Rice contractors and farm cooperatives can't find enough people for the six-week planting season. They want a six-row riding transplanter that plants a flooded paddy with nobody aboard, while one supervisor watches from the bank. A driver must still be able to ride it on farm tracks and along awkward field edges. It works eight hours a day in mud, water and fertiliser, refuelling as needed, and is sold and serviced through machinery dealers.

It takes standard seedling mats, 580 x 280 mm and 6 kg wet. The maker has metalworking, plastics, paint and assembly shops, and buys from foundries, moulders, gear cutters, electronics assemblers and agricultural component suppliers.

| Need | Target |
|---|---|
| Volume | 200 a year |
| Rows | 6, 300 mm apart |
| Mats | 72 kg feeding the rows, 8 spare mats aboard |
| Hill spacing | at least 4 settings, from 140 mm or closer to 190 mm or wider |
| Planting depth | adjustable, 15 to 35 mm |
| Planting speed | at least 1.2 m/s |
| Mud over hard pan | 100 to 300 mm |
| Planting unit above mud in turns | at least 200 mm |
| Carrier above pan, middle 600 mm | at least 350 mm |
| Planting unit stays level | with one wheel 120 mm low |
| Headland turn | into the next pass, 1.8 m away, without reversing |
| Line error | at most 50 mm |
| Obstacles | detected ahead |
| Remote stop | within 2 m, also on lost signal; ISO 13849 PL d |
| Length x width x height | at most 3.8 x 2.5 x 3.2 m |
| Mass without mats | at most 800 kg |
| Factory cost | at most 14,000 US dollars |

## Design

**What the mud asks for**

1. **Load cases.** At the limits, the machine weighs 800 kg, with 120 kg of mats and an 80 kg rider: 1,000 kg. With mud resistance assumed at 0.35 of weight, it needs 1,000 x 9.81 x 0.35 = 3.4 kN. At 1.2 m/s that is 4.1 kW. Six planting rotors at an estimated 8 N m each add about 1.5 kW.

2. **An engine, not a battery.** Eight hours at 5.6 kW take 45 kWh. At 150 Wh/kg that is 300 kg of cells, which puts a 700 kg machine well over 800 kg even without its 43 kg engine. A 13.5 kW petrol twin drives a hydrostatic transmission through two wedge belts, so speed is stepless under computer control.

**Carrying the drive above the crop**

3. **Dropped wheels.** A straight 60 mm axle tube at the front wheels' centre, 325 mm high, would leave only 295 mm. So the shafts run at 577.5 mm. Bevel pairs go down through the kingpins in front, and 17:68 spur gears go down at the rear. The lowest point in the middle is the pitman arm's bolt head, at 400 mm.

4. **Traction.** The transmission gives 45 N m. Referred to the rear wheels, that is 45 x 62/18 x 2 x 2 x 4 = 2.5 kN m, or 5.5 kN at a 450 mm radius, against 3.4 kN. If one wheel took it all, its side clutch would see 620 N m of its rated 630. The transmission's 67 N m peak would put 920 N m on it, so the pressure limit must hold it to 45 N m, or a stronger clutch go in; a test with one wheel bogged must confirm it. Hexagons carry the torque at the cross shaft, final gears and hubs. Taper rollers carry the rear hubs.

5. **Tight turns.** The tie rods turn the inner wheel 64 degrees and the outer 39. Their turning centres lie 0.90 and 0.83 m from the midline, so the machine can swing into the next pass. The inner rear clutch opens. The steering motor gives 10 N m rated and 20 N m peak; deep mud may ask 18 N m, so its duty must be worked out and long turns need a heat test, with a larger motor if it fails.

**Planting at the right distance, depth and angle**

6. **Spacing from the wheels.** A 1.5 kW electric planter drive would draw 125 A at 12 V, and the alternator gives 30 A. Five gear pairs in constant mesh therefore take the drive from the propeller shaft. A sliding draw key selects one. One shaft turn moves the machine pi x 900 / 8 = 353 mm; the 24:61 pair makes 2.54 hills in that distance, 139 mm apart. The others give 123, 156, 183 and 213 mm.

7. **Round gears in the rotors.** The claw should lie flat at the mat and steep in the mud. Non-circular gears do this, but each machine needs 30 rotor gears, and the cost aim favours one standard module 2 hob. Each arm shaft sits 8 mm off its planet gear's axis and is turned by a pin at 16 mm radius. That swings the claw by asin(8/16) = 30 degrees each way about a mean of 42 down: it points about 30 degrees down at the mat and 72 in the mud. A cam then releases a sprung rod that pushes the seedling out.

8. **Feeding the mats.** A self-reversing screw moves the sloping platform 280 mm across the claws, 14 mm a pick. At each end a cam steps the belts about 10 mm. A stainless gate leaves 1.75 mm on each side of the claw, so that the roots shear cleanly.

9. **A parallelogram lift.** A single 487 mm arm would tip the mats through 67 degrees over its travel. Two pairs of links keep them upright over 530 mm. The 40/25 cylinder pulls 766 mm2 x 16 MPa = 12.3 kN. At the lowest position its lever is 103 mm against the links' 442 mm, so it lifts 2.85 kN. The planter with mats is estimated at 2.6 kN. The margin is thin, even before any suction from the mud, so the cylinder's bore must be settled from the measured load before release.

10. **Following the surface.** Three hollow floats ride on the mud. The middle one turns a sensor that works the lift valve; a hand lever sets the depth. An 1,800 N actuator, 380 mm above the roll pin, gives 680 N m. The platform at its stroke's end needs about 1.3 kN x 0.14 m = 180 N m.

**Working with nobody aboard**

11. **Two antennas.** One antenna gives no heading at a standstill. Two, 1,240 mm apart on a bar over the mat racks, give position and heading. A radar looks ahead from the nose.

12. **A stop that bypasses the computer.** A stop sent only through the path computer would fail with it. Two hard-wired chains each pass through both stop buttons and one contact of a wireless receiver. One stops the engine and lets the sprung brake on. The other cuts the steering and speed actuators, and the transmission springs to neutral. A foot brake needs no current.

13. **Two racks of four shelves.** One stack of eight at 340 mm pitch would put its top shelf at 3,475 mm, over the height limit. A rack on each side of the bonnet keeps the load even.

**Making 200 a year within the cost**

- Cases are A356, gravity die cast and then machined. One bevel case serves six places, so its die makes 1,200 a year. Case halves are alike and turned over to make a pair. The dies ask for draft and 6 mm walls.
- Chassis, links and racks are sawn or bent tube and laser-cut plate, welded. The pin holes in the lift tower and hitch are reamed in line after welding.
- Spur gears are hobbed. Spacing and travel gears are case hardened; rotor teeth are induction hardened.
- Bonnet and console are vacuum-formed ASA, since 200 of each don't pay for large injection moulds; the lanes, which are ribbed sheets, are formed too. The shelves, at 1,600 a year, do pay for a mould.
- Floats are rotationally moulded HDPE, with blind pockets for their inserts, so no screw pierces the shell.
- Bought: engine, transmission, differential, bevel gears, clutches, cardan shaft, cylinder, valve, actuators, tyres, bearings, seals and guidance electronics.

**Leads and hoses**

- The main loom runs outside the right chassis rail. Planter leads follow the upper link with slack.
- The battery has an 80 A fuse on its positive clamp and a master switch on its negative one.
- The stop chains leave the wireless receiver in separate leads, so one crushed lead there still leaves a chain that the remote stop opens.

**Assembly and service**

1. Weld and coat the frames.
2. Build the gearboxes on the bench and shim the taper bearings.
3. Bolt the drive train under the chassis; add steering, brake pedal, engine, belts and wheels.
4. Pin on the lift.
5. Time the rotors and arms, fit the cases to the planter frame, then add floats and platform. Hang the planter and connect the cardan shaft.
6. Fit decks, covers, racks and guidance kit, then the shelves.
7. Calibrate, then prove both stop chains at each button, at the transmitter and with the transmitter off.

The engine slides 12 mm each way to tension the belts. Grease nipples serve the kingpins and planting cases. Life at eight hours a day in mud, water and fertiliser isn't shown: bearings and gears are to be calculated, seals and coatings tested.

**Check against the brief**

| Target | Verdict |
|---|---|
| Volume | processes suit 200 a year |
| Rows | met: 6 at 300 mm |
| Mats | 8 shelves: met. Platform: 72 kg carried, but two new mats are 1,160 mm long and a lane ends 1,087 mm from the lip, so the upper mat overhangs by about 70 mm at first; to be tested, and the lanes lengthened if it sags |
| Hill spacing | met without wheel slip: 5 settings, 123 to 213 mm; beyond 11% slip the widest falls under 190 mm, so slip must be measured, and a wider gear pair fitted if it is more |
| Depth | met by geometry: 10 to 40 mm |
| Speed | 1.4 m/s by gearing; deep mud to be tested |
| Mud depth | floats go down to 94 mm above the pan or lower, at every depth setting; traction at 300 mm to be tested |
| Lift in turns | about 250 mm over the deepest mud, by geometry; lifting force to be tested |
| Clearance | met: 400 mm |
| Levelling | range met: 8 degrees, against 6.3 at the front track; at 4 degrees/s the response on the move is to be tested |
| Headland turn | geometry fits; to be tested in mud |
| Line error, obstacles | to be tested |
| Remote stop | 1.4 x 0.55 + 1.4^2 / (2 x 2.9) = 1.1 m on lost signal, assuming 0.3 g; to be tested. The limit leaves 0.6 s for the transmission to reach neutral and the engine to run down, not yet counted; if they take longer, a valve must drain the oil that holds the brake off at once. The receiver is PL d; the whole function is still to be validated |
| Size | met: about 3.4 x 2.2 x 2.8 m, with sight rod and aerials |
| Mass | 700 kg estimated; to be weighed |
| Cost | not shown until the parts list is priced; round rotor gears, shared case dies and formed covers serve it |

Open trade-offs: there are no row clutches, so narrow strips can't be planted with fewer rows; buyers have yet to be asked if that suits their field edges. A rider must carry the stop transmitter, because it has no bypass. Some upright sheet edges need filing by hand before coating. The outer floats pass close to the rear tyres at full lift and roll, which needs checking on the first machine; if the gap is too small, the floats move further back.

design.py (build123d, millimetres) builds the pieces and their assembly, and ends with product, the parts list, where each made piece names the folder of its shop programs. Part 1 of 7:

FILE: design.py
"""Driverless six-row riding rice transplanter: x forward, y to the left, z up, origin on the hard pan under the rear axle."""
import math
from collections import defaultdict, namedtuple
from contextlib import contextmanager
from functools import cache, wraps

from build123d import *


def polar(r, degrees):
    return r * math.cos(math.radians(degrees)), r * math.sin(math.radians(degrees))


def corners(a, b):
    return [(a, b), (-a, b), (-a, -b), (a, -b)]


# ---------------------------------------------------------------- Sizes: carrier
TRAVEL = 3000  # a piece is brought in from this far
REAR_D, REAR_W, REAR_Y = 900, 50, 600  # rear tyre and half track
FRONT_D, FRONT_W, FRONT_Y = 650, 78, 540
WHEELBASE = 1000
FINAL_MODULE, FINAL_TEETH = 3, (17, 68)
FINAL_CENTRES = FINAL_MODULE * sum(FINAL_TEETH) / 2
LINE_Z = REAR_D / 2 + FINAL_CENTRES  # height of the half shafts and the propeller shaft
POT_FLOOR, POT_MOUTH, POT_NECK, POT_BOLT = 50, 40, 86, 46  # bevel case, from the gears' apex
KINGPIN_Y, PROP_Y, FINAL_Y, FINAL_DEPTH, GEARBOX_DEPTH, SPACING_X, SPACING_DEPTH = 410, -170, 500, 46, 84, 520, 62
AXLE_PAD_T, HANGER_T, FINAL_HANGER_T, PTO_HANGER_T = 12, 8, 16, 10
RAIL_Y, RAIL_W, RAIL_H, RAIL_END = 310, 40, 80, 1690
RAIL_LOW = LINE_Z + POT_FLOOR + AXLE_PAD_T
RAIL_TOP, RAIL_Z = RAIL_LOW + RAIL_H, RAIL_LOW + RAIL_H / 2
BEAM_W, BEAM_WALL = 60, 5  # the rear beam is square, and leaves room under it for the rear bevel case
RAIL_LAP, RAIL_SEAT_R = 50, 7  # each rail runs on so far under the rear beam
BEAM_END = FINAL_Y - FINAL_DEPTH - FINAL_HANGER_T
BEARER, BEARER_X = 30, (815, 1150)  # square tubes under the two decks
FLOOR_Z, FLOOR_T = RAIL_TOP + BEARER, 3
FLOOR_TOP = FLOOR_Z + FLOOR_T
FLOOR_EDGE = [(625, 660, 10), (798, 660, 10), (798, 874, 10), (1200, 874, 40), (1300, 540, 60), (1600, 440, 200), (1765, 200, 150)]
BEARER_HOLES, STRINGER_Y = (-830, -400, 400, 830), (340, 525, 715, 858)  # a stringer on each side of the drain slots
DECK_TOP, DECK_T, DECK_X, DECK_SKIRT = 1010, 3, (-47, 620), 60  # rear deck
SIDE_Y, SIDE_D, SIDE_BEND = 900, 28, 60  # white handrails
DECK_Y = SIDE_Y - SIDE_D / 2
END_T, END_H, END_HOLE = 8, 44, 32  # tapped plates on the bearers' ends
BEARER_END = DECK_Y - DECK_T - END_T
FOOTBOARD_Z, RAIL_BOLT_Z = RAIL_TOP + 5 + END_HOLE, DECK_TOP - 7 - END_HOLE
HANDRAIL = [(103, 930), (103, 1120), (68, 1380), (50, 1672), (306, 1672), (536, 930), (714, 704)]
STEP = [(750, RAIL_TOP + 20), (722, 680), (762, 480), (1075, 480), (1101, RAIL_TOP + 20)]
FOOTBOARD_X, FOOTBOARD_D, FOOTBOARD_SLEEVE = (745, 1205), 32, (18, 36)
STEP_BOLT, STEP_TAB_Y = (1072, RAIL_TOP - END_HOLE), STRINGER_Y[2] + END_T / 2  # the brace leans in to a tapped plate under the floor
EYE_X, EYE_T, EYE_DROP = (330, 1640), 10, 32  # towing and lashing eyes on the rails
BACK_RAIL_Y, BACK_RAIL_Z = 700, 1545
CROSSBAR_Z, CLAMP_Z, KEYPAD_X, KEYPAD_STOP, STOP_THREAD = 1203, 1450, 200, (-52, -47, 45), 14
MESH_X, MESH_Y, MESH_D, MESH_L, MESH_T = 810, -600, 255, 215, 3  # cylindrical guard
TANK = [(432, 925), (432, 790), (540, 604), (755, 604), (797, 680), (797, 925)]
TANK_Y, TANK_W = -748, 140
SEAT_X, SEAT_BASE_H, SEAT_BOLTS = 490, 35, corners(70, 120)
RACK_Y, RACK_X, RACK_D, RACK_FEET = 620, (1320, 1630), 32, (1400, 1560)
RACK_TOP, RACK_HOOP, RACK_TIE = 2470, 2213, 1520
SHELF_L, SHELF_W, SHELF_H, SHELF_WALL = 670, 340, 30, 3
SHELF_X, SHELF_Y, SHELF_Z = 1475, 810, [1095 + 340 * k for k in range(4)]
SHELF_SCREW_OFF, SHELF_SCREW_Y = 34, (-80, 110)  # from the post's axis; from the shelf's middle
RACK_BOLT_Y, CABINET_BOLT_Z = (575, 665), (1030, 1240)
MAST_BAR, MAST_HALF = 30, 660
CABINET_X, CABINET_Z, CABINET_DEEP = (1255, 1695), (1003, 1267), 120
COLUMN_TILT, WHEEL_AT, STEERING_X = 12, (1080, 0, 1392), 1250
BONNET_X, COVER_T, COVER_LEAN, COVER_TAPER = 1318, 3.5, 8, 7  # seam between bonnet and console; their sides lean in and taper
BONNET = [(1200, 600), (1785, 600), (1680, 985, 160), (1460, 1165, 400), (1200, 1275)]
BONNET_HALF, BONNET_EDGE, BONNET_TABS = 300, 70, (1370, 1620)
CONSOLE = [(1400, 600), (1400, 1215), (1130, 1135, 300), (935, 1098, 42), (1180, 600)]
CONSOLE_HALF, CONSOLE_EDGE, CONSOLE_TABS = 215, 35, (1200, 1285)
TAB_HOLE = 24  # cover screws above the floor
GRILLES = {"upper": [(60, 150), (280, 135), (255, 205), (50, 250)], "lower": [(55, 45), (310, 45), (290, 110), (50, 125)]}  # on the bonnet's side
BATTERY_AT, VALVE_AT, TRAY_X, TRAY_T = (330, 130), (330, -150), (190, 580), 6
ENGINE_X, ENGINE_Z, ENGINE_BOLTS, ENGINE_SLIDE, CRADLE_T = 1490, 504, corners(90, 80), 12, 4  # it slides each way to tension the belts
MESH_SLOT, MESH_SLOT_X, MESH_SLOT_ANGLES = (29, 16), [25 + 33 * k for k in range(6)], [a for a in range(10, 360, 10) if a != 180]
TANK_FILLER_X, TANK_BAND_X, TANK_OUTLET = 720, 600, (690, 640)

# ---------------------------------------------------------------- Sizes: drive train, steering and lift
STOCK, CAST_DRAFT, CAST_WALL, CAST_FILLET, LEAD_IN = 2, 1.2, 6, 3, 0.8
SHAFT_D, COLUMN_STUB = 25, 17  # shafts; the steering gear's input
K6, M7, SLIP = 0.012, 0.012, 0.05  # oversize of a shaft and undersize of a bore at a bearing; play in a pinned or bonded hub
F7, S6 = 0.03, 0.025  # undersize of a journal in a wrapped bush; oversize of a small pin that is driven into a reamed hole
PRESS, BUSH_PRESS, HEX_PLAY = 0.08, 0.03, 0.15  # interference of a press fit, and of a thin bush; play in a broached hexagon
Bevel = namedtuple("Bevel", "module teeth face back")  # back: from the apex to the backs of pinion and wheel
BEVEL, REAR_BEVEL = Bevel(4, (12, 24), 18, (64, 46)), Bevel(4.5, (15, 30), 25, (92, 44))  # the rear pair drives both rear wheels
BEVEL_RATIO = BEVEL.teeth[0] / BEVEL.teeth[1]
BEVEL_PIN = (10, 38)  # the spring pin of a wheel with a round bore, and its place from the apex
BEVEL_FRONT, BEVEL_HEX, COLLAR_D = (35.5, 21), (19, 27), 32  # from the apex to the fronts of pinion and wheel; the hexagons that carry them; a shaft's collar
TUBE_D, TUBE_BORE, TUBE_SPIGOT, TUBE_START = 60, 44, 58, 62  # axle tubes; they start this far from the apex
LID_T, LID_TOP, PILOT_PLAY = 18, 31, 0.15
REAR_FLOOR, REAR_MOUTH, REAR_NECK, REAR_BOLT, REAR_LID_T, REAR_LID_TOP, REAR_HANGER_T = 62, 59, 124, 60, 16, 20, 12  # rear bevel case, from the gears' apex
REAR_SPIGOT, REAR_FLANGE_T, REAR_FLANGE_BOLTS, REAR_SHAFT_D, REAR_STUB_D, REAR_PIN = 78, 12, corners(40, 42), 35, 30, (12, 82)  # its pinion's tube, shaft and pin
QUILL_D, QUILL_BODY, QUILL_SEAT, CROWN_FRONT, CROWN_SCREWS = 40, 46, (-39, 55), 29, [polar(33, 22.5 + 45 * k) for k in range(8)]  # its wheel is bolted to a quill
CROSS_HEX, STUB_HEX, REAR_HUB_HEX, FINAL_HEX = 27, 22, 30, 36  # hexagons carry the torque: cross shaft; final pinion and front hub; rear hub; final wheel
FINAL_WIDTHS, FINAL_SEATS, SHIM_T = (24, 22), (33, 37), 1  # of pinion and wheel; from the joint face to the backs of their bearings
FINAL_MOUNTS, FINAL_DOWEL, FINAL_DOWEL_DEEP = [(x, s * y) for x, y in ((105, 85), (-106, 60)) for s in (-1, 1)], 10, 20  # four M12 bolts and two dowels hold a final drive on its hanger
INPUT_GEAR_Y = 49  # outer face of the first pair of gears
INPUT_MODULE, INPUT_TEETH, AXLE_MODULE, AXLE_TEETH = 2.5, (18, 62), 3, (18, 52)
LAY_X = AXLE_MODULE * sum(AXLE_TEETH) / 2
INPUT_X = LAY_X + INPUT_MODULE * sum(INPUT_TEETH) / 2
SPACING_PAIRS, SPACING_SET = [(22, 63), (24, 61), (26, 59), (29, 56), (32, 53)], 1  # for hills 123, 139, 156, 183 and 213 mm apart; the pair that is engaged
SPACING_TEETH, SPACING_ANGLE = SPACING_PAIRS[SPACING_SET], 28
SPACING_W, SPACING_PITCH, SPACING_HUB, SPACING_HEX, SPACING_WASHER = 9, 14, 52, 27, 4.5  # the gears' teeth and hubs; the wheels' seat; a washer at each end of a row
DRAW_KEY, KEY_POCKET, KEY_LAND, KEY_ROOM, KEY_SPARE = (6, 40), (41, 8), 6.5, 43, 0.3  # the key is driven by the pinion in whose land it stands, and is free between two lands
DRAW_KEY_HOLE = 5.99  # reamed small, so that the m6 dowel is driven in
SHIFT_ROD_D, SHIFT_SEAL, SHIFT_COLLAR, SHIFT_NECK, SHIFT_BALL = 12, (18, 4.5), (24, 6), 112, 16  # the lever's ball lies this far ahead of the key
SHIFT_PIVOT, SHIFT_ELBOW, SHIFT_TOP, PLUNGER_D = (SPACING_X + SHIFT_NECK, 650), (62, 40), (85, 200), 6  # the lever, about its pivot
PTO_Y, PTO_Z = PROP_Y - FINAL_CENTRES * math.cos(math.radians(SPACING_ANGLE)), LINE_Z - FINAL_CENTRES * math.sin(math.radians(SPACING_ANGLE))
CLUTCH_D, SIDE_CLUTCH_D, CLUTCH_ARM, CLUTCH_HEAD, CLUTCH_FOOT = 90, 110, 70, -1, 42  # a coil's torque arm stands on the hanger beside it
COUPLING_X, PTO_CLUTCH_X, PTO_END, SIDE_CLUTCH_Y = 400, SPACING_X - SPACING_DEPTH - HANGER_T - CLUTCH_FOOT, -99, 396
HALF_SHAFT_END, FLATS, FLATS_L = 20, 19, 30
KINGPIN_DROP = LINE_Z - FRONT_D / 2
ARM_T, ARM_TIP, ARM_SCREWS = 12, (190, -32), corners(37, 31)  # steering arm; its tip lies ahead of and inside the kingpin
ARM_Z, ARM_EYE, ARM_WELD = FRONT_D / 2 + POT_NECK, TUBE_SPIGOT + 0.6, 5
PITMAN, PITMAN_SWING, STEERING_RATIO = (-260, 33), 34, 15  # the tie rods sweep forward: at lock the inner wheel stands at 64 degrees and the outer at 39, for a turn into the next pass
PITMAN_HEX, PITMAN_HUB_L, TIE_ROD_D, TIE_ROD_BORE, TIE_ROD_THREAD, TIE_ROD_BACK = 27, 50, 20, 10, 26, 36  # the tube ends this far from each ball
STEERING_BOLTS = corners(52, 62)
HUB_FLANGE, HUB_PILOT, HUB_ENDS, HUB_BOLTS = 112, 50, (-46, 10), [(42, 0), (0, 42), (-42, 0), (0, -42)]
REAR_RIM, REAR_RIM_T, FRONT_RIM, FRONT_RIM_T, TYRE_BOND = 770, 12, 510, 4, 0.04
SPOKE_W, SPOKE_T, SPOKE_ROOT, WHEEL_PLATE_T, WHEEL_DISC_T = 60, 30, 80, 8, 6
BELT_Y, BELT_Z, PULLEY_D, PULLEY_W, GROOVES = 238, 663, 100, 35, (-7.5, 7.5)
OIL_PLUG, OIL_PLUG_D, OIL_BOSS_H = (52, 72), 16, 14  # high in the right gearbox half, low in the left one
SWASH_AT, SWASH_ARM, SWASH_SWING, SPEED_ACTUATOR, SPEED_STROKE = (WHEELBASE - INPUT_X, 150, 464), 90, 25, 235, 80
PEDAL_AT, BRAKE_LEVER_X, BRAKE_Y, BRAKE_T = (1090, 682), 860, 218, 10  # pedal and lever are joined in a parallelogram; their outer face
BRAKE_SWING, BRAKE_CRANK, PEDAL_STOP, PEDAL_L, TREAD_ANGLE = 20, 50, 34, 225, 75
LATCH_AT, LATCH_L, LATCH_STOWED, LATCH_SWING, LATCH_HANDLE, LATCH_STOP = (1020, 785), 53, 82, 96, (140, 174), 28  # it holds the pedal 17 degrees down
LEVER_BOSS, PEDAL_SPRING_L = (22, 15.8), 88
UPPER_PIVOT, LOWER_PIVOT, LINK = (5, 870), (-65, 680), (-480, -82)  # the lift's parallelogram
LIFT_RANGE, RAM_SHARE, LIFT_PIN, LIFT_BUSH, CHEEK_Y, BOSS_PIN, BOSS_D, BOSS_L = (-15, 52), 0.84, 20, 23, 45, 16, 34, 31
BOSS_BUSHES = (0.3, 15.7)  # two short bushes lie in each boss
ROLL_Z, ROLL_RANGE, ROLL_ACTUATOR, ROLL_STROKE, ROLL_EYE = 520, 8, 330, 150, (-450, 900)

# ---------------------------------------------------------------- Sizes: planter
ROWS, ROW_PITCH = 6, 300
CASE_Y = (-2 * ROW_PITCH, 0, 2 * ROW_PITCH)
LANE_Y = [(k - (ROWS - 1) / 2) * ROW_PITCH for k in range(ROWS)]
PICK, SLOPE = (-935, 435), 55  # the claws' deepest bite lies at PICK; the platform's own u runs up the slope from there, n out of it
BITE, BITE_RANGE, RAIL_T, LIP_H, PICK_HALF, CLAW_SLOT = 10, 4, 3, 28, 1060, 20  # the rail slides in its tabs, for a bite of 6 to 14
GATE_SLOT, GATE_T, GATE_HALF, GATE_H, GATE_SCREW_Y = 17.5, 2, 35, 20, 24  # a picking gate leaves 1.75 on each side of the claw
CREST_U, CREST_R, CREST_ANGLE = 700, 800, 27
SHUTTLE, SHUTTLE_SPARE, SCREW_LEAD = 140, 2, 28  # the screw reverses short of the stops
ROTOR_MODULE, ROTOR_TEETH, ROTOR_GEAR_W, IDLER_BORE, ROTOR_POSE = 2, 25, 12, 14, 95
ROTOR_PITCH = ROTOR_MODULE * ROTOR_TEETH
IDLER_PIN = 10  # the idlers' two pins also locate the rotor's halves
# Each arm's shaft lies off its planet's axis and is driven by a pin in a slot; this swings the claw 30 degrees each way, as non-circular gears would
ARM_OFFSET, CRANK_R, CRANK_PIN, CRANK_ANGLE, CLAW_ANGLE = 8, 16, 8, 34, -42  # the crank pins keep their direction; the claw's mean one
ARM_ORBIT, ARM_SHAFT_D, DISC_T, SLOT_DEEP, SLOT_END = 2 * ROTOR_PITCH - ARM_OFFSET, 15, 8, 5.5, CRANK_R - ARM_OFFSET - 0.5
CLAW_TIP, CLAW_T, CLAW_SET = (130, 43), 3, 3  # from the arm's shaft: along the claw, and to its underside; it slides each way to match the rows
ROTOR_SPLIT, ROTOR_HALF, GEAR_ROOM, ROTOR_SCREWS, SUN_HUB, SUN_SEAT, SUN_PIN_Z = 104, 29, 11, corners(75, 34), 35, 32, 42.5
ARM_FACE, ARM_BODY, ARM_HUB, ARM_BORE_DEEP, ARM_PIN, ARM_DRAFT, ARM_COVER_T, ARM_NOSE = 142, 23, 41, 34, 29, 1.5, 8, 56
ARM_OUTLINE = [(-68, 14, 6), (-52, -15, 6), (-24, -30, 8), (31, -30, 9), (34, 18, 8), (ARM_NOSE, 22, 3), (ARM_NOSE, CLAW_TIP[1], 3), (-68, CLAW_TIP[1], 7)]
ARM_COVER_SCREWS, CLAW_SCREWS, CLAW_SCREW_Z = [(-56, 18), (-29, -19), (24, -22), (40, 24)], (15, 31), 17.5
CAM_R, CAM_LOW, CAM_T, CAM_ANGLE = 24, 8.5, 12, 185  # its step lies at that angle to the rotor, so that the rod fires just before the bottom
CAM_UNDERCUT, CAM_DWELL, DOG_NOSE = 25, 55, 1.5  # after the step the rod stays out for that angle, until the claw has left the mud
PUSH_STROKE, CAM_RUN_OUT = 13.8, 0.5  # the buffer ends the stroke, with the nose clear of the low dwell; the cam runs on so far into its hub
PUSH_D, PUSH_AT, PUSH_END, DOG_T, SPRING_SEAT = 8, (33, 8), 116, 12, -62  # the rod's axis: above the arm's shaft, and from the open face
CHAIN_PITCH, SPROCKET_TEETH, PLANTING_DEPTH, HEX = 9.525, 15, 50, 17
CROSS_AT, CASE_ANGLE = (-746.6, 365), 178
PLANTING_CENTRES, SCREW_CENTRES = 37.5 * CHAIN_PITCH, 20.5 * CHAIN_PITCH
CHAIN_ROOM, CHAIN_LIFT = 33, 10  # from the sprockets' line to the case's wall; a leaf spring lifts the slack strand of a new chain so far
LEAF_X, LEAF_W, LEAF_T, LEAF_R, LEAF_FREE, LEAF_SCREW = (40, 78, 278, 296), 14, 0.8, 120, 29, (52, -18)  # its ends and its two lower bends; free, its crest is bent so many degrees further
PLANTER_BEAM, BEAM_SIZE, BEAM_HALF, RIB_T, BEAM_END_T = (-650, 450), 60, 880, 8, 10
POST_Y, POST_FOOT, POST_LEAN, POST_L, POST_RAIL = 451, -662, 20, 366, 323
GUIDE_RODS, GUIDE_D, GUIDE_HALF, GUIDE_BUSH, LUG_T = [(120, -72), (620, -62)], 20, 625, 32, 6
ROLLER_U, ROLLER_N, ROLLER_D, ROLLER_BUSH, FEED_BELT, FEED_BELT_Y = (78, 280), -22, 40, 44, (115, 3), 70
FEED_STEP, FEED_STOP, FEED_CAM_R, FEED_POST = 26, 30, 40, (-5, -45)  # the cam turns the feed lever one step, short of its stop
DIVIDER_T, LANE_T, LANE_U, LANE_RIB, LANE_SCREW_Y = 4, 2.5, 308, 5, 100
CROSS_TUBE, CROSS_TUBE_AT = 25, (340, 610, CREST_U + CREST_R * math.radians(20))
PANEL = [(-6, 3, 6), (44, 3, 4), (48, -42, 14), (98, -74, 25), (330, -53, 600), (800, -62, 300), (974, -128, 60), (1034, -126, 25), (1085, -98, 20), (1080, -58, 20), (988, -20, 400), (800, 30, 600), (78, 36, 200), (-6, 30, 6)]
PANEL_Y, PANEL_DEEP, PANEL_T, PANEL_CREASE, PANEL_BEVEL, BUFFER_UN = 930, 30, 2.5, 12, 32, (1014, -110)  # above its crease the face falls away at that angle
CAMERA_UN, RETAINER_N = (803, 239), 120
FLOAT_PLAN = [(-1165, 62, 40), (-875, 62, 30), (-835, 190, 40), (-630, 190, 80), (-570, 90, 100)]
FLOAT_Z, FLOAT_H, FLOAT_WALL, FLOAT_PIVOT, FLOAT_STOP = 195, 50, 4, (-940, 295), (-665, 325)  # the claws go 20 under the floats
FLOAT_WEB, FLOAT_T, FLOAT_PIN_D, FLOAT_PITCH = 67.5, 3, 12, (-8.5, 6)  # a bracket's webs stand this far to each side; an outer float pitches freely, nose up and nose down
FLOAT_SET_BACK = 25  # the outer floats lie so far behind the middle one, clear of the rear tyres at full lift and roll
FLOAT_NOSE, FLOAT_INSERT, FLOAT_POCKET = (-598, 0), (12, 15), (11, 17)  # each insert cuts its thread in a blind pocket
FLOAT_SCREWS = [*((x, 40 * s) for x in (-900, -680) for s in (-1, 1)), FLOAT_NOSE]
FEELER_AT, FEELER_L, FEELER_RANGE, FEELER_Y, FEELER_SCREWS = (-595, 345), 70, (-23, 31), -75, [(0, -22), (0, 22)]  # the middle float's nose hangs on a sensor's lever
SENSING_SEAT_Z, SEAT_FLANGE = 375, 4  # a bolt sets the sensing spring's upper seat 17 higher or lower, for 41 to 77 N
DEPTH_AT, DEPTH_RANGE, DEPTH_LEVER, DEPTH_KNOB, DEPTH_SENSOR, DEPTH_Y = (-825, 420), (-5.2, 9.2), (345, 40), 280, 205, -380  # the floats go 10 down and 20 up, for a depth of 10 to 40
MARKER = [(-700, 410), (-520, 815), (-292, 989), (-246, 1072)]
MARKER_REST_D, MARKER_REST_L = 22, 60
GUARD = [(-640, BEAM_HALF + BEAM_END_T), (-640, 1080), (-1004, 1080)]
GUARD_Z = 344
CHAIN_GUARD_T, CHAIN_GUARD_SCREWS = 2, [(724, 437), (724, 463)]

# ---------------------------------------------------------------- Parts list and modelling aids
STEEL, TUBE_STEEL, SHAFT_STEEL, GEAR_STEEL = "mild steel S235", "structural steel S355", "alloy steel 42CrMo4", "case-hardening steel 16MnCr5"
STAINLESS, SHEET_ALLOY, CAST_ALLOY = "stainless steel 304", "aluminium 5052-H32", "aluminium A356"
BLACK, WHITE, GREY, MUD, SILVER = "#2a2c30 paint", "#ecebe6 paint", "#8b97a3 paint", "#45423f paint", "#c9cbcd paint"
TEAL, DARK, ZINC = "#12a5b4 plastic", "#303236 plastic", "zinc steel"
FORE, AFT, LEFT, RIGHT, UP, DOWN = (Vector(v) for v in ((1, 0, 0), (-1, 0, 0), (0, 1, 0), (0, -1, 0), (0, 0, 1), (0, 0, -1)))
SIDES = (-1, 1)  # right, left
ON_BASE = (Align.CENTER, Align.CENTER, Align.MIN)
PITCH = {3: 0.5, 4: 0.7, 5: 0.8, 6: 1, 8: 1.25, 10: 1.5, 12: 1.75, 16: 1.5, 22: 1}
CLEAR = {3: 3.4, 4: 4.5, 5: 5.5, 6: 6.6, 8: 9, 10: 11, 12: 13.5}
pieces = {}


def listed(shape, name, **entry):
    """Enters a piece in the parts list."""
    shape.label = name
    pieces[name] = entry
    return shape


def piece(**entry):
    def enter(make):
        key = make.__name__.removeprefix("make_")
        folder = {} if "bought" in entry else {"folder": key}
        return cache(wraps(make)(lambda: listed(make(), key.replace("_", " ").capitalize(), **folder, **entry)))
    return enter


def made(material, finish, **more):
    return piece(material=material, finish=finish, **more)


def bought(name, grams, material="steel", finish="steel", **more):
    return piece(bought=name, grams=grams, material=material, finish=finish, **more)


def tapped(d, points, into, depth):
    """Entries for the tapped holes of a bought unit."""
    return [{"male": False, "d": d, "pitch": PITCH[d], "from": list(p), "to": list(Vector(p) + into * depth)} for p in points]


def stud(d, length, x=0, y=0):
    """The entry for a bought piece's stud, which points to -z."""
    return [{"male": True, "d": d, "pitch": PITCH[d], "from": [x, y, 0], "to": [x, y, -length]}]


def frame(origin, z=UP, x=None):
    x = x or (FORE if abs(Vector(z).normalized().X) < 0.9 else LEFT)
    return Location(Plane(Vector(origin), x_dir=x, z_dir=z))


def side_view(y=0, x=0, z=0):
    """Places a piece that is drawn as seen from the right; its thickness grows to the right."""
    return frame((x, y, z), RIGHT, FORE)


def oblong(x0, x1, y0, y1):
    return [(x0, y0), (x1, y0), (x1, y1), (x0, y1)]


def both_sides(half):
    """An outline that is symmetric about x, from its half at +y."""
    return [*half, *((x, -y, *r) for x, y, *r in reversed(half) if y)]


def outline(points, r=0, plane=Plane.XY):
    """A face through the points, its corners rounded to r or to a point's own third number."""
    with BuildSketch() as sketch:
        Polygon(*[p[:2] for p in points], align=None)
        for radius in {p[2] if len(p) > 2 else r for p in points} - {0}:
            spots = [Vector(p[:2]) for p in points if (p[2] if len(p) > 2 else r) == radius]
            fillet([v for v in sketch.vertices() if any((Vector(v) - s).length < 1e-4 for s in spots)], radius)
    face = sketch.face()
    return plane * (face if face.normal_at().Z > 0 else -face)


def wrap(circles, plane=Plane.XY):
    """The face inside a band drawn tight round circles (x, y, r), which are listed anticlockwise; one with a negative r presses on it from outside."""
    normals = [math.atan2(b[1] - a[1], b[0] - a[0]) - math.acos((a[2] - b[2]) / math.dist(a[:2], b[:2])) for a, b in zip(circles, circles[1:] + circles[:1])]
    on = lambda c, t: (c[0] + c[2] * math.cos(t), c[1] + c[2] * math.sin(t))
    edges = []
    for k, c in enumerate(circles):
        start, sweep = normals[k - 1], (normals[k] - normals[k - 1]) % math.copysign(math.tau, c[2])
        edges += [Edge.make_three_point_arc(on(c, start), on(c, start + sweep / 2), on(c, normals[k])), Edge.make_line(on(c, normals[k]), on(circles[(k + 1) % len(circles)], normals[k]))]
    return plane * Face(Wire(edges))


def rod(d, start, along, length, mode=Mode.ADD):
    """Adds a cylinder to the part in hand."""
    with Locations(frame(start, along)):
        Cylinder(d / 2, length, align=ON_BASE, mode=mode)


def drill(d, points, along, depth):
    with Locations(*[frame(p, along) for p in points]):
        Cylinder(d / 2, depth, align=ON_BASE, mode=Mode.SUBTRACT)


def countersink(d, points, along):
    """Seats for ISO 10642 heads."""
    with Locations(*[frame(p, along) for p in points]):
        Cone(1.12 * d, 0.5 * d, 0.62 * d, align=ON_BASE, mode=Mode.SUBTRACT)


def lead_in(d, mouth, along, size=LEAD_IN):
    """Chamfers the mouth of a seat."""
    with Locations(frame(mouth, along)):
        Cone(d / 2 + size, d / 2 - 1, size + 1, align=ON_BASE, mode=Mode.SUBTRACT)


def block(x0, x1, y0, y1, z0, z1, r=0, mode=Mode.ADD):
    extrude(outline(oblong(x0, x1, y0, y1), r, Plane.XY.offset(z0)), z1 - z0, mode=mode)


def plate(t, shape, holes=(), r=5, windows=()):
    """A flat blank on z = 0; holes are (x, y, d)."""
    with BuildPart() as blank:
        extrude(shape if isinstance(shape, Face) else outline(shape, r), t)
        for d in {h[2] for h in holes}:
            drill(d, [h[:2] for h in holes if h[2] == d], UP, t)
        if windows:
            extrude(list(windows), t, mode=Mode.SUBTRACT)
    return blank.part


def band(points, t, r, plane=Plane.XY):
    """The section of a sheet t thick whose middle runs through the points, bent to r inside."""
    with BuildLine() as middle:
        FilletPolyline(*points, radius=r + t / 2)
    edges, sides = middle.wire().order_edges(), []
    for s in SIDES:
        at = lambda e, k: Vector(*(round(c, 6) for c in e @ k + UP.cross(e % k) * (s * t / 2)))
        sides.append([Edge.make_line(at(e, 0), at(e, 1)) if e.geom_type == GeomType.LINE else Edge.make_three_point_arc(at(e, 0), at(e, 0.5), at(e, 1)) for e in edges])
    ends = [Edge.make_line(sides[0][k] @ -k, sides[1][k] @ -k) for k in (0, -1)]
    face = Face(Wire([*sides[0], *sides[1], *ends]))
    return plane * (face if face.normal_at().Z > 0 else -face)


def flange(a, b, out, up, height, t):
    """Folds a square flange toward up from the edge a-b of a sheet's middle plane; its outer face lies 2.5 t beyond the edge."""
    plane = Plane(Vector(a), x_dir=out, z_dir=out.cross(up))
    extrude(band([(-1, 0), (2 * t, 0), (2 * t, height - t / 2)], t, 1.5 * t, plane), (Vector(b) - Vector(a)).length, dir=(Vector(b) - Vector(a)).normalized())


def box_tube(w, h, wall, length):
    """Hollow section along z, w in x and h in y."""
    with BuildPart() as tube:
        with BuildSketch():
            RectangleRounded(w, h, 1.5 * wall)
            RectangleRounded(w - 2 * wall, h - 2 * wall, 0.5 * wall, mode=Mode.SUBTRACT)
        extrude(amount=length)
    return tube.part


def bent(d, wall, points, r):
    """Tube, or rod where wall is 0, bent through the points."""
    with BuildPart() as tube:
        with BuildLine() as path:
            FilletPolyline(*points, radius=r) if len(points) > 2 else Line(*points)
        for leg in path.wire().order_edges():
            with BuildSketch(Plane(leg @ 0, z_dir=leg % 0)):
                Circle(d / 2)
                if wall:
                    Circle(d / 2 - wall, mode=Mode.SUBTRACT)
            sweep(path=Wire([leg]))
    tube.part.bending = d, wall, points, r
    return tube.part


def flat_bar(width, t, points, r):
    """Flat bar bent the easy way through points (x, z), to r inside."""
    with BuildPart() as bar:
        extrude(band(points, t, r, Plane.XZ), width / 2, both=True)
    bar.part.bending = width, t, [(x, 0, z) for x, z in points], r + t / 2
    return bar.part


def spun(profile):
    """Revolves a half section of (r, z) points about z."""
    with BuildPart() as part:
        revolve(outline(profile, plane=Plane.XZ), Axis.Z)
    return part.part


def turned(outside, bore=(), start=0, lead=0.5):
    """A round piece along z from its steps (diameter, end); both ends have lead-in chamfers."""
    def run(steps, sign):
        points, z = [], start
        for d, end in steps:
            points, z = points + [(d / 2, z), (d / 2, end)], end
        (r0, z0), (r1, z1) = points[0], points[-1]
        return [(r0 + sign * lead, z0), (r0, z0 + lead), *points[1:-1], (r1, z1 - lead), (r1 + sign * lead, z1)] if lead else points
    return spun(run(outside, -1) + (run(bore, 1)[::-1] if bore else [(0, outside[-1][1]), (0, start)]))


def cross_drilled(shape, *holes):
    """Adds holes (d, z) along x through a round piece, for spring pins."""
    with BuildPart() as part:
        add(shape)
        for d, z in holes:
            drill(d, [(-120, 0, z)], FORE, 240)
    return part.part


def drilled(shape, d, points, along, depth):
    with BuildPart() as part:
        add(shape)
        drill(d, points, along, depth)
    part.part.bending = getattr(shape, "bending", None)
    return part.part


def hexagon(flats):
    return outline([polar(flats / math.sqrt(3), 60 * k) for k in range(6)])


def hex_bored(shape, flats=HEX):
    with BuildPart() as part:
        add(shape)
        extrude(hexagon(flats + HEX_PLAY), 200, both=True, mode=Mode.SUBTRACT)
    part.part.gearing = getattr(shape, "gearing", None)
    return part.part


def hex_milled(shape, *seats):
    """Mills hexagons (across flats, from, to) on a shaft."""
    with BuildPart() as part:
        add(shape)
        for flats, start, end in seats:
            extrude(Pos(0, 0, start) * (Face(Wire.make_circle(flats)) - hexagon(flats)), end - start, dir=UP, mode=Mode.SUBTRACT)
    part.part.gearing, part.part.hexagons, part.part.blank = getattr(shape, "gearing", None), seats, shape
    return part.part


def hex_bar(flats, start, end, *holes):
    with BuildPart() as bar:
        extrude(Pos(0, 0, start) * hexagon(flats), end - start)
        for d, z in holes:
            drill(d, [(0, -flats, z)], LEFT, 2 * flats)
    return bar.part


def mirrored(shape, plane=Plane.XZ):
    with BuildPart() as part:
        add(shape.mirror(plane))
    return part.part


# ---------------------------------------------------------------- Standard parts
# Screws without a lock nut are set with medium threadlocker
@cache
def bolt(d, length):
    flats, height = {5: (8, 3.5), 6: (10, 4), 8: (13, 5.3), 10: (16, 6.4), 12: (18, 7.5)}[d]
    with BuildPart() as part:
        with BuildSketch():
            RegularPolygon(flats / 2, 6, major_radius=False)
        extrude(amount=height)
        rod(d, (0, 0, 0), DOWN, length)
    return listed(part.part, f"Bolt M{d}x{length}", bought=f"ISO4017 M{d}x{length}")


def socket_screw(profile, key, top):
    with BuildPart() as part:
        add(spun(profile))
        with BuildSketch(Plane.XY.offset(top)):
            RegularPolygon(key / 2, 6, major_radius=False)
        extrude(amount=-0.6 * key, mode=Mode.SUBTRACT)
    return part.part


@cache
def cap_screw(d, length):
    head, key = {3: (5.5, 2.5), 4: (7, 3), 5: (8.5, 4), 6: (10, 5), 8: (13, 6), 10: (16, 8)}[d]
    return listed(socket_screw([(0, -length), (d / 2, -length), (d / 2, 0), (head / 2, 0), (head / 2, d), (0, d)], key, d), f"Cap screw M{d}x{length}", bought=f"ISO4762 M{d}x{length}")


@cache
def button_screw(d, length):
    profile = [(0, -length), (d / 2, -length), (d / 2, 0), (0.95 * d, 0), (0.86 * d, 0.22 * d), (0.4 * d, 0.55 * d), (0, 0.55 * d)]
    return listed(socket_screw(profile, 0.6 * d, 0.55 * d), f"Button screw M{d}x{length}", bought=f"ISO7380 M{d}x{length}")


@cache
def flat_screw(d, length):
    profile = [(0, -length), (d / 2, -length), (d / 2, -0.62 * d), (1.12 * d, 0), (0, 0)]
    return listed(socket_screw(profile, 0.6 * d, 0), f"Countersunk screw M{d}x{length}", bought=f"ISO10642 M{d}x{length}")


@cache
def lock_nut(d):
    flats, height = {5: (8, 4.7), 6: (10, 5.2), 8: (13, 6.8), 10: (16, 8.4), 12: (18, 10.8)}[d]
    with BuildPart() as part:
        with BuildSketch():
            RegularPolygon(flats / 2, 6, major_radius=False)
        extrude(amount=height)
        rod(0.93 * flats, (0, 0, height), UP, 0.3 * d)
        drill(d, [(0, 0)], UP, height + 0.3 * d)
    return listed(part.part, f"Lock nut M{d}", bought=f"ISO7040 M{d}")


@cache
def washer(d):
    return listed(ring(*{6: (6.4, 12, 1.6), 12: (13, 24, 2.5)}[d]), f"Washer M{d}", bought=f"ISO7089 M{d}")


@cache
def tube_plug(d):
    """The tube's end lies on z = 0."""
    return listed(turned([(d - 4 + PRESS, 0), (d, 3)], start=-12), f"Tube plug {d}", bought=f"ribbed tube end plug for tube dia. {d} x 1-2.5", material="polyethylene", finish="black plastic")


def ring(bore, outside, width):
    return turned([(outside, width)], [(bore, width)], lead=0)


RIVET_HOLE = {5: 7, 6: 9}


@cache
def rivet_nut(d):
    """Set flush with the face at z = 0."""
    length = 2 * d + 2
    return listed(turned([(RIVET_HOLE[d], 0)], [(d, 0)], -length, 0), f"Rivet nut M{d}", bought=f"ribbed blind rivet nut M{d}, reduced head, hole {RIVET_HOLE[d]}",
                  material="steel", finish=ZINC, threads=tapped(d, [(0, 0, 0)], DOWN, length))


@cache
def spring_pin(d, length):
    """Lies along x about its middle."""
    with BuildPart() as part:
        rod(d, (-length / 2, 0, 0), FORE, length)
        drill(0.6 * d, [(-length / 2, 0, 0)], FORE, length)
    return listed(part.part, f"Spring pin {d}x{length}", bought=f"coiled spring pin ISO 8748 {d} x {length}, heavy duty", material="spring steel", finish="blackened steel")


@cache
def dowel(d, length):
    return listed(turned([(d, length)]), f"Dowel {d}x{length}", bought=f"ISO2338 {d}x{length}")


LARGE_WASHERS = {8: (8.4, 24, 2), 12: (13, 37, 3)}


@cache
def large_washer(d):
    sizes = LARGE_WASHERS[d]
    return listed(ring(*sizes), f"Large washer M{d}", bought=f"large washer ISO 7093 M{d}, " + " x ".join(map(str, sizes)), material="steel", finish=ZINC)


@cache
def lined_bush(length):
    """Pressed into a 23 H7 bore it closes to 19.99 to 20.06, for a 20 f7 journal."""
    return listed(ring(20.02, 23, length), f"Lined bush 20x{length}", bought=f"wrapped composite bush ISO 3547 20 x 23 x {length}, bronze and PTFE lined", material="steel", finish="bronze")


BEARINGS = {6004: (20, 42, 12, 27), 6005: (25, 47, 12, 32), 6007: (35, 62, 14, 43), 6008: (40, 68, 15, 49), 6305: (25, 62, 17, 36),
            3005: (25, 47, 16, 34), 1007: (35, 62, 14, 45), 32007: (35, 62, 18, 48)}  # bore, outside, width, inner ring
ROLLER_BEARINGS = {3005: "full-complement cylindrical roller bearing NCF 3005 C3", 1007: "cylindrical roller bearing NJ 1007 C3", 32007: "taper roller bearing 32007"}


@cache
def bearing_ring(size, inner):
    bore, outside, width, land = BEARINGS[size]
    raceway = lambda play: [(land + 4 * play, width / 4 - play), (land + 6 + 4 * play, 3 * width / 4 + play), (land + 4 * play, width)]
    shape = turned(raceway(0), [(bore, width)], lead=0) if inner else turned([(outside, width)], raceway(0.05), lead=0)
    kind = ROLLER_BEARINGS.get(size, f"sealed ball bearing {size}-2RS C3")
    return listed(shape, f"Bearing {size} {'inner' if inner else 'outer'} ring", bought=f"{kind}, {bore} x {outside} x {width}", material="steel", finish="steel", grams=round(shape.volume * 0.0055))


@cache
def seal(shaft, outside):
    return listed(ring(shaft + 0.1, outside, 7), f"Shaft seal {shaft}x{outside}", bought=f"radial shaft seal DIN 3760 AS {shaft} x {outside} x 7", material="rubber NBR", finish="black rubber")


@cache
def end_cap(d):
    return listed(spun([(0, 0), (d / 2, 0), (d / 2, 7), (d / 2 - 3, 7), (d / 2 - 3, 2), (0, 2)]), f"End cap {d}", bought=f"rubber-covered sealing end cap {d} x 7", material="rubber NBR", finish="black rubber")


@bought("shim ring DIN 988 50 x 62 x 1, picked from 0.5 to 1.5 in steps of 0.05", 8, "spring steel")
def make_bearing_shim():
    """Behind a taper bearing's cup; the two are picked for 0 to 0.05 of end play."""
    return ring(50, 61.9, SHIM_T)


@bought("straight cone-head grease nipple M6 x 1 to DIN 71412", 3, finish=ZINC, threads=stud(6, 5.5))
def make_grease_nipple():
    with BuildPart() as nipple:
        add(spun([(0, -5.5), (3, -5.5), (3, 3), (2.45, 4.4), (2.45, 5.8), (3.25, 6.8), (3.25, 7.9), (1.6, 10.5), (0, 10.5)]))
        extrude(hexagon(7), 3)
    return nipple.part


CIRCLIPS = {20: (1.2, 19, 4, 2.6, 2, 3.6), 32: (1.5, 30.3, 5.2, 3.6, 2.5, 4.7)}  # DIN 471: thickness, groove, lug height, width opposite the gap, plier hole, gap


@cache
def circlip(d):
    t, groove, lug, back, hole, gap = CIRCLIPS[d]
    inner, across = groove / 2, gap / 2 + hole
    with BuildPart() as clip:
        with BuildSketch() as flat:
            with Locations((0, 0.2 * back)):
                Circle(inner + 0.8 * back)  # off centre: the ring thins towards its lugs
            with Locations((-across, -0.6 * inner), (across, -0.6 * inner)):
                Rectangle(2 * hole, inner + lug, align=(Align.CENTER, Align.MAX))
            Circle(inner + lug, mode=Mode.INTERSECT)
            Circle(inner, mode=Mode.SUBTRACT)
            Rectangle(gap, inner + 2 * lug, align=(Align.CENTER, Align.MAX), mode=Mode.SUBTRACT)
            fillet(flat.vertices(), 0.15 * back)
            down = math.sqrt((inner + lug - hole) ** 2 - across**2)
            with Locations((-across, -down), (across, -down)):
                Circle(hole / 2, mode=Mode.SUBTRACT)  # for the pliers
        extrude(amount=t)
    return listed(clip.part, f"Circlip {d}", bought=f"shaft circlip DIN 471 {d} x {t}, groove {groove} x {t + 0.1:.1f}", material="spring steel", finish="blackened steel", flexible=True)


# ---------------------------------------------------------------- Assembly aids
places, bodies = defaultdict(list), defaultdict(list)
joins, joints, loops, couples, followers, springs, stops, order = ([] for _ in range(8))
Bench = namedtuple("Bench", "at body steps")
benches = [Bench(Location(), "frame", order)]
tags = {}  # copies that other assemblies refer to


def world(point):
    return [round(v, 4) for v in (benches[-1].at * Pos(*point)).position]


def heading(way):
    return [round(v, 6) for v in (benches[-1].at * Pos(*way)).position - benches[-1].at.position]


def move(copies, way, travel):
    """One step of the order; way may be a list of moves outward from the place."""
    step = {"put": copies}
    if isinstance(way, list):
        step["path"] = [heading(w) for w in way]
    elif isinstance(way, str):
        step["in_place"] = way
    elif way is not None and benches[-1].steps:
        step.update({"from": heading(Vector(way).normalized()), "travel": travel})
    benches[-1].steps.append(step)


def place(shape, at, body=None, **held):
    """Enters one copy, with its joins: weld=..., press=... name the copies that hold it."""
    places[shape.label].append(benches[-1].at * at)
    name = f"{shape.label}-{len(places[shape.label])}"
    bodies[body or benches[-1].body].append(name)
    joins.extend([name, other, kind] for kind, others in held.items() for other in ([others] if isinstance(others, str) else others))
    return name


def put(shape, at=Location(), way=UP, travel=TRAVEL, body=None, **held):
    """Enters one copy and the step that brings it in from way."""
    name = place(shape, at, body, **held)
    move([name], way, travel)
    return name


def reach(shape):
    """How far a screw or nut is brought in."""
    return round(shape.bounding_box().size.Z) + 8


def fasten(shape, points, way, body=None, beyond=()):
    """Screws or nuts whose heads bear at the points and face way; beyond lists the further moves that lead out of a tight place."""
    names = [place(shape, frame(p, way), body) for p in points]
    move(names, [way * reach(shape), *beyond] if beyond else way, reach(shape))
    return names


@contextmanager
def within(at=Location(), body=None):
    benches.append(Bench(benches[-1].at * at, body or benches[-1].body, benches[-1].steps))
    yield
    benches.pop()


@contextmanager
def group(name, way=UP, travel=TRAVEL, body=None):
    """What is entered inside is built on a bench, and then brought in as one."""
    benches.append(Bench(benches[-1].at, body or benches[-1].body, []))
    yield
    steps = benches.pop().steps
    benches[-1].steps.append({"group": name, "steps": steps})
    move(["@" + name], way, travel)


def bearing(size, at, way, turning, shaft=None, seat=None):
    """A bearing whose inner ring goes with the body turning; shaft and seat: the copies that it is pressed on and into."""
    inner = place(bearing_ring(size, True), at, turning, press=[shaft] if shaft else [])
    outer = place(bearing_ring(size, False), at, press=[seat] if seat else [])
    move([inner, outer], way, TRAVEL)
    return inner


def pin(d, length, at, body, *through):
    return put(spring_pin(d, length), at, Vector((at * Pos(1, 0, 0)).position - at.position), length + 8, body, press=list(through))


def joint(name, on, at, axis, kind="hinge", **more):
    """A joint, named like the body that it moves."""
    joints.append({"name": name, "type": kind, "on": on, "moves": name, "at": world(at), "axis": heading(axis), **more})


def couple(follows, drive, ratio, follower, driver, **more):
    couples.append({"follows": follows, "drive": drive, "ratio": ratio, "between": [follower, driver], **more})


def end_screw(d, length, point, way, body=None):
    """A large washer and a bolt in the end of a shaft."""
    fasten(large_washer(d), [point], way, body)
    fasten(bolt(d, length), [Vector(point) + way * LARGE_WASHERS[d][2]], way, body)


def way_of(at, axis=UP):
    return (at * Pos(*axis)).position - at.position


def set_rivet_nuts(d, spots, sheet):
    for at in spots:
        put(rivet_nut(d), at, way_of(at), 20, crimp=sheet)


def screw_in(shape, spots, body=None, travel=0):
    """Screws, each along the z of its own place."""
    for at in spots:
        put(shape, at, way_of(at), travel or reach(shape), body)


# ---------------------------------------------------------------- Gears and cast cases
def half_tooth(module, teeth, r, backlash):
    """Half the angle that an involute tooth of 20 degrees spans at radius r."""
    base, involute = module * teeth / 2 * math.cos(math.radians(20)), lambda a: math.tan(a) - a
    return (math.pi / 2 - backlash / module) / teeth + involute(math.radians(20)) - involute(math.acos(min(base / r, 1)))


BACKLASH = 0.12

def toothed(module, teeth):
    """A spur gear's section, with a tooth on +x."""
    pitch = module * teeth / 2
    root, tip = pitch - 1.25 * module, pitch + module
    foot = max(root, pitch * math.cos(math.radians(20)))
    edges = []
    for k in range(teeth):
        at = lambda r, s, n=k: Vector(*polar(r, math.degrees(n * math.tau / teeth + s * half_tooth(module, teeth, r, BACKLASH))))
        for s in SIDES:
            edges.append(Edge.make_three_point_arc(at(foot, s), at((foot + tip) / 2, s), at(tip, s)))
            if foot > root:
                edges.append(Edge.make_line(at(root, s), at(foot, s)))
        edges += [Edge.make_line(at(tip, -1), at(tip, 1)), Edge.make_line(at(root, 1), at(root, -1, k + 1))]
    return Face(Wire(edges))


def gear(module, teeth, width, outside, bore=(), start=0):
    """Teeth from z = 0 to width, cut in a turned blank."""
    with BuildPart() as part:
        add(turned(outside, bore, start))
        extrude(Face(Wire.make_circle(module * (teeth / 2 + 2))) - toothed(module, teeth), width, dir=UP, mode=Mode.SUBTRACT)
    part.part.gearing = module, teeth, width, turned(outside, bore, start)
    return part.part


def hub_gear(module, teeth, width, bore, length, turn):
    """Pinned through its hub, which touches only the bearings' inner rings; it sits on its shaft turned by turn."""
    hub, nose, pin_d = min(2 * bore, module * (teeth - 4)), bore + 6, 8
    blank = gear(module, teeth, width, [(nose, 0), (module * (teeth + 2), width), (hub, length - 2), (nose, length - 1)], [(bore + SLIP, length - 1)], -1)
    part = drilled(blank, pin_d, [(*polar(hub, 180 - turn), length - 10)], (*polar(1, -turn), 0), 2 * hub)
    part.gearing, part.turn, part.pinned = blank.gearing, turn, (pin_d, 40, length - 10)
    return part


def put_gear(shape, at, way, body, shaft):
    name = put(shape, at * Rot(0, 0, shape.turn), way, body=body)
    pin(*shape.pinned[:2], at * Pos(0, 0, shape.pinned[2]), body, name, shaft)
    return name


def bevel_gear(pair, which, bore, front, hub, nose):
    """Straight bevel gear about z, its apex at the origin; the pinion has a tooth on +x, the wheel a gap."""
    teeth, m, back = pair.teeth[which], pair.module, pair.back[which]
    cone = math.atan2(teeth, pair.teeth[1 - which])
    reach, virtual = m * teeth / 2 / math.sin(cone), teeth / math.cos(cone)
    toe = 1 - pair.face / reach
    heel = lambda h: (reach * math.sin(cone) + h * math.cos(cone), reach * math.cos(cone) - h * math.sin(cone))
    flanks = [(m * virtual / 2 + h, s * half_tooth(m, virtual, m * virtual / 2 + h, 0.25)) for s in SIDES for h in (-1.4 * m, -0.5 * m, 0.25 * m, 0.9 * m)[::-s]]
    section = [Vector(heel(r * math.cos(a) - m * virtual / 2)[0], r * math.sin(a), heel(r * math.cos(a) - m * virtual / 2)[1]) for r, a in flanks]
    root, under = heel(-1.2 * m), heel(-1.65 * m)
    with BuildPart() as part:
        add(spun([(bore / 2, front), (toe * under[0], front), (toe * root[0], toe * root[1]), root, under, (hub / 2, under[1]), (hub / 2, back - 1), (nose / 2, back - 1), (nose / 2, back), (bore / 2, back)]))
        tooth = Solid.make_loft([Wire.make_polygon([p * k for p in section]) for k in (toe + 0.005, 0.995)])
        with PolarLocations(0, teeth, which * 180 / teeth):
            add(tooth)
    return part.part


@bought("hardened bevel pinion, module 4, 12 teeth, hexagon bore 19", 200)
def make_bevel_pinion():
    return hex_bored(bevel_gear(BEVEL, 0, BEVEL_HEX[0], BEVEL_FRONT[0], 32, 28), BEVEL_HEX[0])


@bought("hardened bevel wheel, module 4, 24 teeth, bore 25", 640)
def make_bevel_wheel():
    return cross_drilled(bevel_gear(BEVEL, 1, SHAFT_D + SLIP, BEVEL_FRONT[1], 42, 28), BEVEL_PIN)


@bought("hardened bevel wheel, module 4, 24 teeth, hexagon bore 27", 620)
def make_hexagon_bevel_wheel():
    return hex_bored(bevel_gear(BEVEL, 1, BEVEL_HEX[1], BEVEL_FRONT[1], 42, COLLAR_D), BEVEL_HEX[1])


@bought("hardened bevel pinion, module 4.5, 15 teeth, bore 30", 560)
def make_rear_bevel_pinion():
    return cross_drilled(bevel_gear(REAR_BEVEL, 0, REAR_STUB_D + SLIP, 49, 50, 42), REAR_PIN)


@bought("hardened bevel crown wheel, module 4.5, 30 teeth, bore 46, eight bolt holes", 1350)
def make_crown_wheel():
    return drilled(bevel_gear(REAR_BEVEL, 1, QUILL_BODY + SLIP, CROWN_FRONT, 110, 84), CLEAR[8], CROWN_SCREWS, UP, REAR_BEVEL.back[1])


# Joint faces are closed with liquid gasket. The gearbox runs in oil, and is the sump of the hydraulics; the other cases are packed with fluid grease
Case = namedtuple("Case", "lobes screws dowels screw depth seats")  # seats: x, y, boss, its top, and bores (d, floor) one under another
POT = Case([(0, 0, 54)], corners(POT_BOLT, POT_BOLT), [], 8, POT_FLOOR + POT_MOUTH, [(0, 0, 62, -70, [(47 - M7, -82), (40, -90)])])
REAR_POT = Case([(0, 0, 72)], corners(REAR_BOLT, REAR_BOLT), [], 10, REAR_FLOOR + REAR_MOUTH, [(0, 0, 84, QUILL_SEAT[0] - REAR_MOUTH, [(68 - M7, QUILL_SEAT[0] - 15 - REAR_MOUTH), (55, -REAR_FLOOR - REAR_MOUTH)])])
GEARBOX = Case([(0, 0, 86), (LAY_X, 0, 86), (INPUT_X, 0, 33), (LAY_X, 0, 86)], [(-62, 74), (52, -96), (160, 79), (231, -34)], [(-96, 0), (248, 0)], 8, GEARBOX_DEPTH,
               [(0, 0, 76, -51, [(62 - M7, -70), (44, -84)]), (LAY_X, 0, 72, -51, [(47 - M7, -68), (40, -84)]), (INPUT_X, 0, 70, -51, [(TUBE_SPIGOT, -84)])])
FINAL = Case([(0, 0, 109), (FINAL_CENTRES, 0, 53)], [(-62, 102), (55, -106), (150, -60)], [(-119, 0), (190, 0)], 8, FINAL_DEPTH,
             [(0, 0, 76, -16, [(62 - M7, -FINAL_SEATS[1] - SHIM_T), (47, -FINAL_DEPTH)]), (FINAL_CENTRES, 0, 60, -16, [(47 - M7, -FINAL_SEATS[0]), (40, -FINAL_DEPTH)])])
SPACING_ROW = len(SPACING_PAIRS) * SPACING_PITCH / 2
SPACING_SEAT = SPACING_ROW + SPACING_WASHER + 12  # from the joint face to the backs of the bearings
SPACING = Case([(0, 0, 103), (FINAL_CENTRES, 0, 56)], [(-58, 96), (58, -100), (152, -61)], [(-113, 0), (194, 0)], 8, SPACING_DEPTH,
               [(x, 0, 64, 12.5 - SPACING_SEAT, [(47 - M7, -SPACING_SEAT), (40, -SPACING_DEPTH)]) for x in (0, FINAL_CENTRES)])


def opposite(points):
    return [(x, -y) for x, y in points]


def hull(lobes, grow):
    circles = [(x, y, r + grow) for x, y, r in lobes]
    return wrap(circles) if len(circles) > 1 else Face(Wire.make_circle(circles[0][2]))


def round_corners(sketch, r):
    edges = sketch.face().outer_wire().order_edges()
    sharp = [v for v in sketch.vertices() for a, b in zip(edges, edges[1:] + edges[:1]) if (Vector(v) - a @ 1).length < 1e-5 and (a % 1).dot(b % 0) < 0.99]
    if sharp:
        fillet(sharp, r)


def eared(lobes, grow, ears, ear, more=()):
    """A case's outline with its screw bosses blended in."""
    with BuildSketch() as sketch:
        add(hull(lobes, grow))
        with Locations(*ears):
            Circle(ear)
        add(list(more)) if more else None
        round_corners(sketch, 4)
    return sketch.face()


def drafted(face, floor, angle):
    """A body that narrows from the die's parting, at z = STOCK, down to floor."""
    with BuildPart() as body:
        extrude(Pos(0, 0, STOCK) * face, STOCK - floor, dir=DOWN)
        draft(body.faces().filter_by(Plane.XY, reverse=True), Plane.XY.offset(STOCK), -angle)
    return body.part


def case_casting(case, more=()):
    """As cast: the joint face at z = 0 carries stock, the back lies at -depth, and the seats are cored."""
    floor = CAST_WALL - case.depth
    ears = list(dict.fromkeys(case.screws + opposite(case.screws) + case.dowels))
    with BuildSketch() as between_bosses:
        add(hull(case.lobes, 0))
        for x, y, boss, _, _ in case.seats:
            with Locations((x, y)):
                Circle(boss / 2, mode=Mode.SUBTRACT)
        round_corners(between_bosses, CAST_FILLET + 2.5)
    with BuildPart() as pocket:
        add(drafted(between_bosses.face(), floor, CAST_DRAFT))
        fillet(pocket.edges().group_by(Axis.Z)[0], CAST_FILLET)
        add(drafted(hull(case.lobes, 0), case.seats[0][3], CAST_DRAFT))
    with BuildPart() as part:
        add(drafted(eared(case.lobes, CAST_WALL, ears, case.screw + 3, more), -case.depth, CAST_DRAFT))
        add(pocket.part, mode=Mode.SUBTRACT)
        for x, y, _, top, bores in case.seats:
            with Locations((x, y, -case.depth)):
                Cone(bores[-1][0] / 2 - 4, bores[-1][0] / 2 - 2.5, top + case.depth, align=ON_BASE, mode=Mode.SUBTRACT)
    return part.part


def case_half(case, casting, paired=True, deep=3.5):
    """Machined. Two of them, one turned over about x, make a case: each screw passes one half and is tapped in the other."""
    with BuildPart() as part:
        add(casting)
        split(bisect_by=Plane.XY, keep=Keep.BOTTOM)
        for x, y, _, _, bores in case.seats:
            for d, floor in bores:
                drill(d, [(x, y, case.seats[0][3] + 1)], DOWN, case.seats[0][3] + 1 - floor)
            lead_in(bores[0][0], (x, y, case.seats[0][3]), DOWN)
        drill(CLEAR[case.screw], case.screws, DOWN, case.depth)
        if paired:
            drill(case.screw, opposite(case.screws), DOWN, min(deep * case.screw, case.depth))
            drill(6, case.dowels, DOWN, 12)
    return part.part


POT_NECK_PAD, REAR_NECK_PAD = [outline(oblong(20, POT_NECK + 3.5, -48, 48))], [outline(oblong(30, REAR_NECK + 3.5, -54, 54))]


def pilot_of(case):
    return 2 * case.lobes[0][2] + 2


def necked_case(case, pad, mouth, neck, spigot, bolts, thread):
    """The lid closes z = 0; the pinion comes in through the neck, on whose face its tube's flange is bolted."""
    with BuildPart() as part:
        add(case_half(case, case_casting(case, pad), paired=False))
        drill(pilot_of(case), [(0, 0, 0)], DOWN, 5)
        split(bisect_by=Plane.YZ.offset(neck), keep=Keep.BOTTOM)
        drill(spigot, [(neck, 0, -mouth)], AFT, neck - case.seats[0][2] / 2 - 11)
        lead_in(spigot, (neck, 0, -mouth), AFT)
        drill(thread, [(neck, x, -mouth - y) for x, y in bolts], AFT, 3 * case.screw)
    return part.part


@made(CAST_ALLOY, MUD)
def make_bevel_case():
    return necked_case(POT, POT_NECK_PAD, POT_MOUTH, POT_NECK, TUBE_SPIGOT, ARM_SCREWS, 8)


@made(CAST_ALLOY, MUD)
def make_rear_bevel_case():
    return necked_case(REAR_POT, REAR_NECK_PAD, REAR_MOUTH, REAR_NECK, REAR_SPIGOT, REAR_FLANGE_BOLTS, 12)


def lid_casting(form):
    with BuildPart() as lid:
        extrude(Pos(0, 0, -4 - STOCK) * eared(form.case.lobes, CAST_WALL, form.case.screws, form.case.screw + 3), form.t + 4 + STOCK, taper=CAST_DRAFT)
        with Locations((0, 0, form.t)):
            Cone(form.boss / 2 + 0.025 * form.height, form.boss / 2, form.height - form.t + STOCK, align=ON_BASE)
        if form.core:
            with Locations((0, 0, -4 - STOCK)):
                Cone(form.core / 2 + 0.022 * form.height, form.core / 2, form.height + 4 + 2 * STOCK, align=ON_BASE, mode=Mode.SUBTRACT)
    return lid.part


def lid(form, bores):
    """Closes a bevel case on z = 0, located by its pilot."""
    with BuildPart() as part:
        add(lid_casting(form))
        split(bisect_by=Plane.XY.offset(-4))
        split(bisect_by=Plane.XY.offset(form.height), keep=Keep.BOTTOM)
        with Locations((0, 0, -4)):
            add(ring(pilot_of(form.case) - PILOT_PLAY, 220, 4), mode=Mode.SUBTRACT)
        for d, floor in bores:
            drill(d, [(0, 0, -4)], UP, floor + 4)
        lead_in(bores[0][0], (0, 0, -4), UP)
        drill(form.case.screw, form.case.screws, UP, form.t)
    return part.part


Lid = namedtuple("Lid", "case t boss height core")
KINGPIN_BORE, KINGPIN_SEAL, KINGPIN_COLLAR_L, KINGPIN_NIPPLE = 66, (70, 85), 15, (49.7, 0, 55)  # the nipple feeds the room between the two bushes
KINGPIN_HOUSING_L = LINE_Z - POT_MOUTH - ARM_Z - ARM_T - 6.5  # it ends above the heads of the arm's bolts
KINGPIN_THRUST = LINE_Z - POT_MOUTH - ARM_Z - ARM_T - KINGPIN_COLLAR_L - 4  # the seat of the lower bush's flange
LID_FORM, KINGPIN_HOUSING_FORM, REAR_LID_FORM = Lid(POT, LID_T, 60, LID_TOP, 0), Lid(POT, LID_T, 96, KINGPIN_HOUSING_L, 56), Lid(REAR_POT, REAR_LID_T, 82, REAR_LID_TOP, 48)


@made(CAST_ALLOY, MUD)
def make_bevel_lid():
    return lid(LID_FORM, [(47 - M7, BEVEL.back[1] + 16 - POT_MOUTH), (40, LID_TOP)])


@made(CAST_ALLOY, MUD)
def make_rear_bevel_lid():
    return lid(REAR_LID_FORM, [(68 - M7, QUILL_SEAT[1] + 15 - REAR_MOUTH), (55, REAR_LID_TOP)])


@made(CAST_ALLOY, MUD)
def make_kingpin_housing():
    """The mud seal in its mouth shuts in the lower bush and the thrust face."""
    with BuildPart() as housing:
        add(lid(KINGPIN_HOUSING_FORM, [(KINGPIN_BORE, KINGPIN_HOUSING_L)]))
        drill(KINGPIN_SEAL[1], [(0, 0, KINGPIN_THRUST)], UP, KINGPIN_HOUSING_L)
        lead_in(KINGPIN_SEAL[1], (0, 0, KINGPIN_HOUSING_L), DOWN)
        drill(6, [(0, 0, KINGPIN_NIPPLE[2])], FORE, KINGPIN_NIPPLE[0] + 2)
    return housing.part


@made("stainless steel 420", "steel")
def make_kingpin_collar():
    """Hardened and ground: the mud seal runs on it, and the lower bush's flange stands on it."""
    return turned([(KINGPIN_SEAL[0], KINGPIN_COLLAR_L)], [(TUBE_D, KINGPIN_COLLAR_L)])


@bought("flanged bronze bush 60 x 66 x 30", 170, "sintered bronze", "bronze")
def make_kingpin_bush():
    return turned([(74, 0), (KINGPIN_BORE, 26)], [(TUBE_D, 26)], -4)


@made(STAINLESS, "steel")
def make_kingpin_thrust_ring():
    """Behind the upper bevel wheel: a knuckle that leaves the ground hangs by it on the bush's flange."""
    return plate(1.5, Face(Wire.make_circle(36)), [(0, 0, 42.4)])


def gearbox_casting():
    with BuildPart() as casting:
        add(case_casting(GEARBOX))
        with Locations((*OIL_PLUG, 1 - GEARBOX_DEPTH)):
            Cone(14.5, 14, OIL_BOSS_H - 1, align=ON_BASE)
    return casting.part


@made(CAST_ALLOY, MUD)
def make_gearbox_half():
    with BuildPart() as half:
        add(case_half(GEARBOX, gearbox_casting(), deep=4))
        drill(TUBE_SPIGOT, [(x, 0, -GEARBOX_DEPTH) for x in (0, LAY_X)], UP, 10)
        drill(OIL_PLUG_D, [(*OIL_PLUG, -GEARBOX_DEPTH)], UP, OIL_BOSS_H)
    return half.part
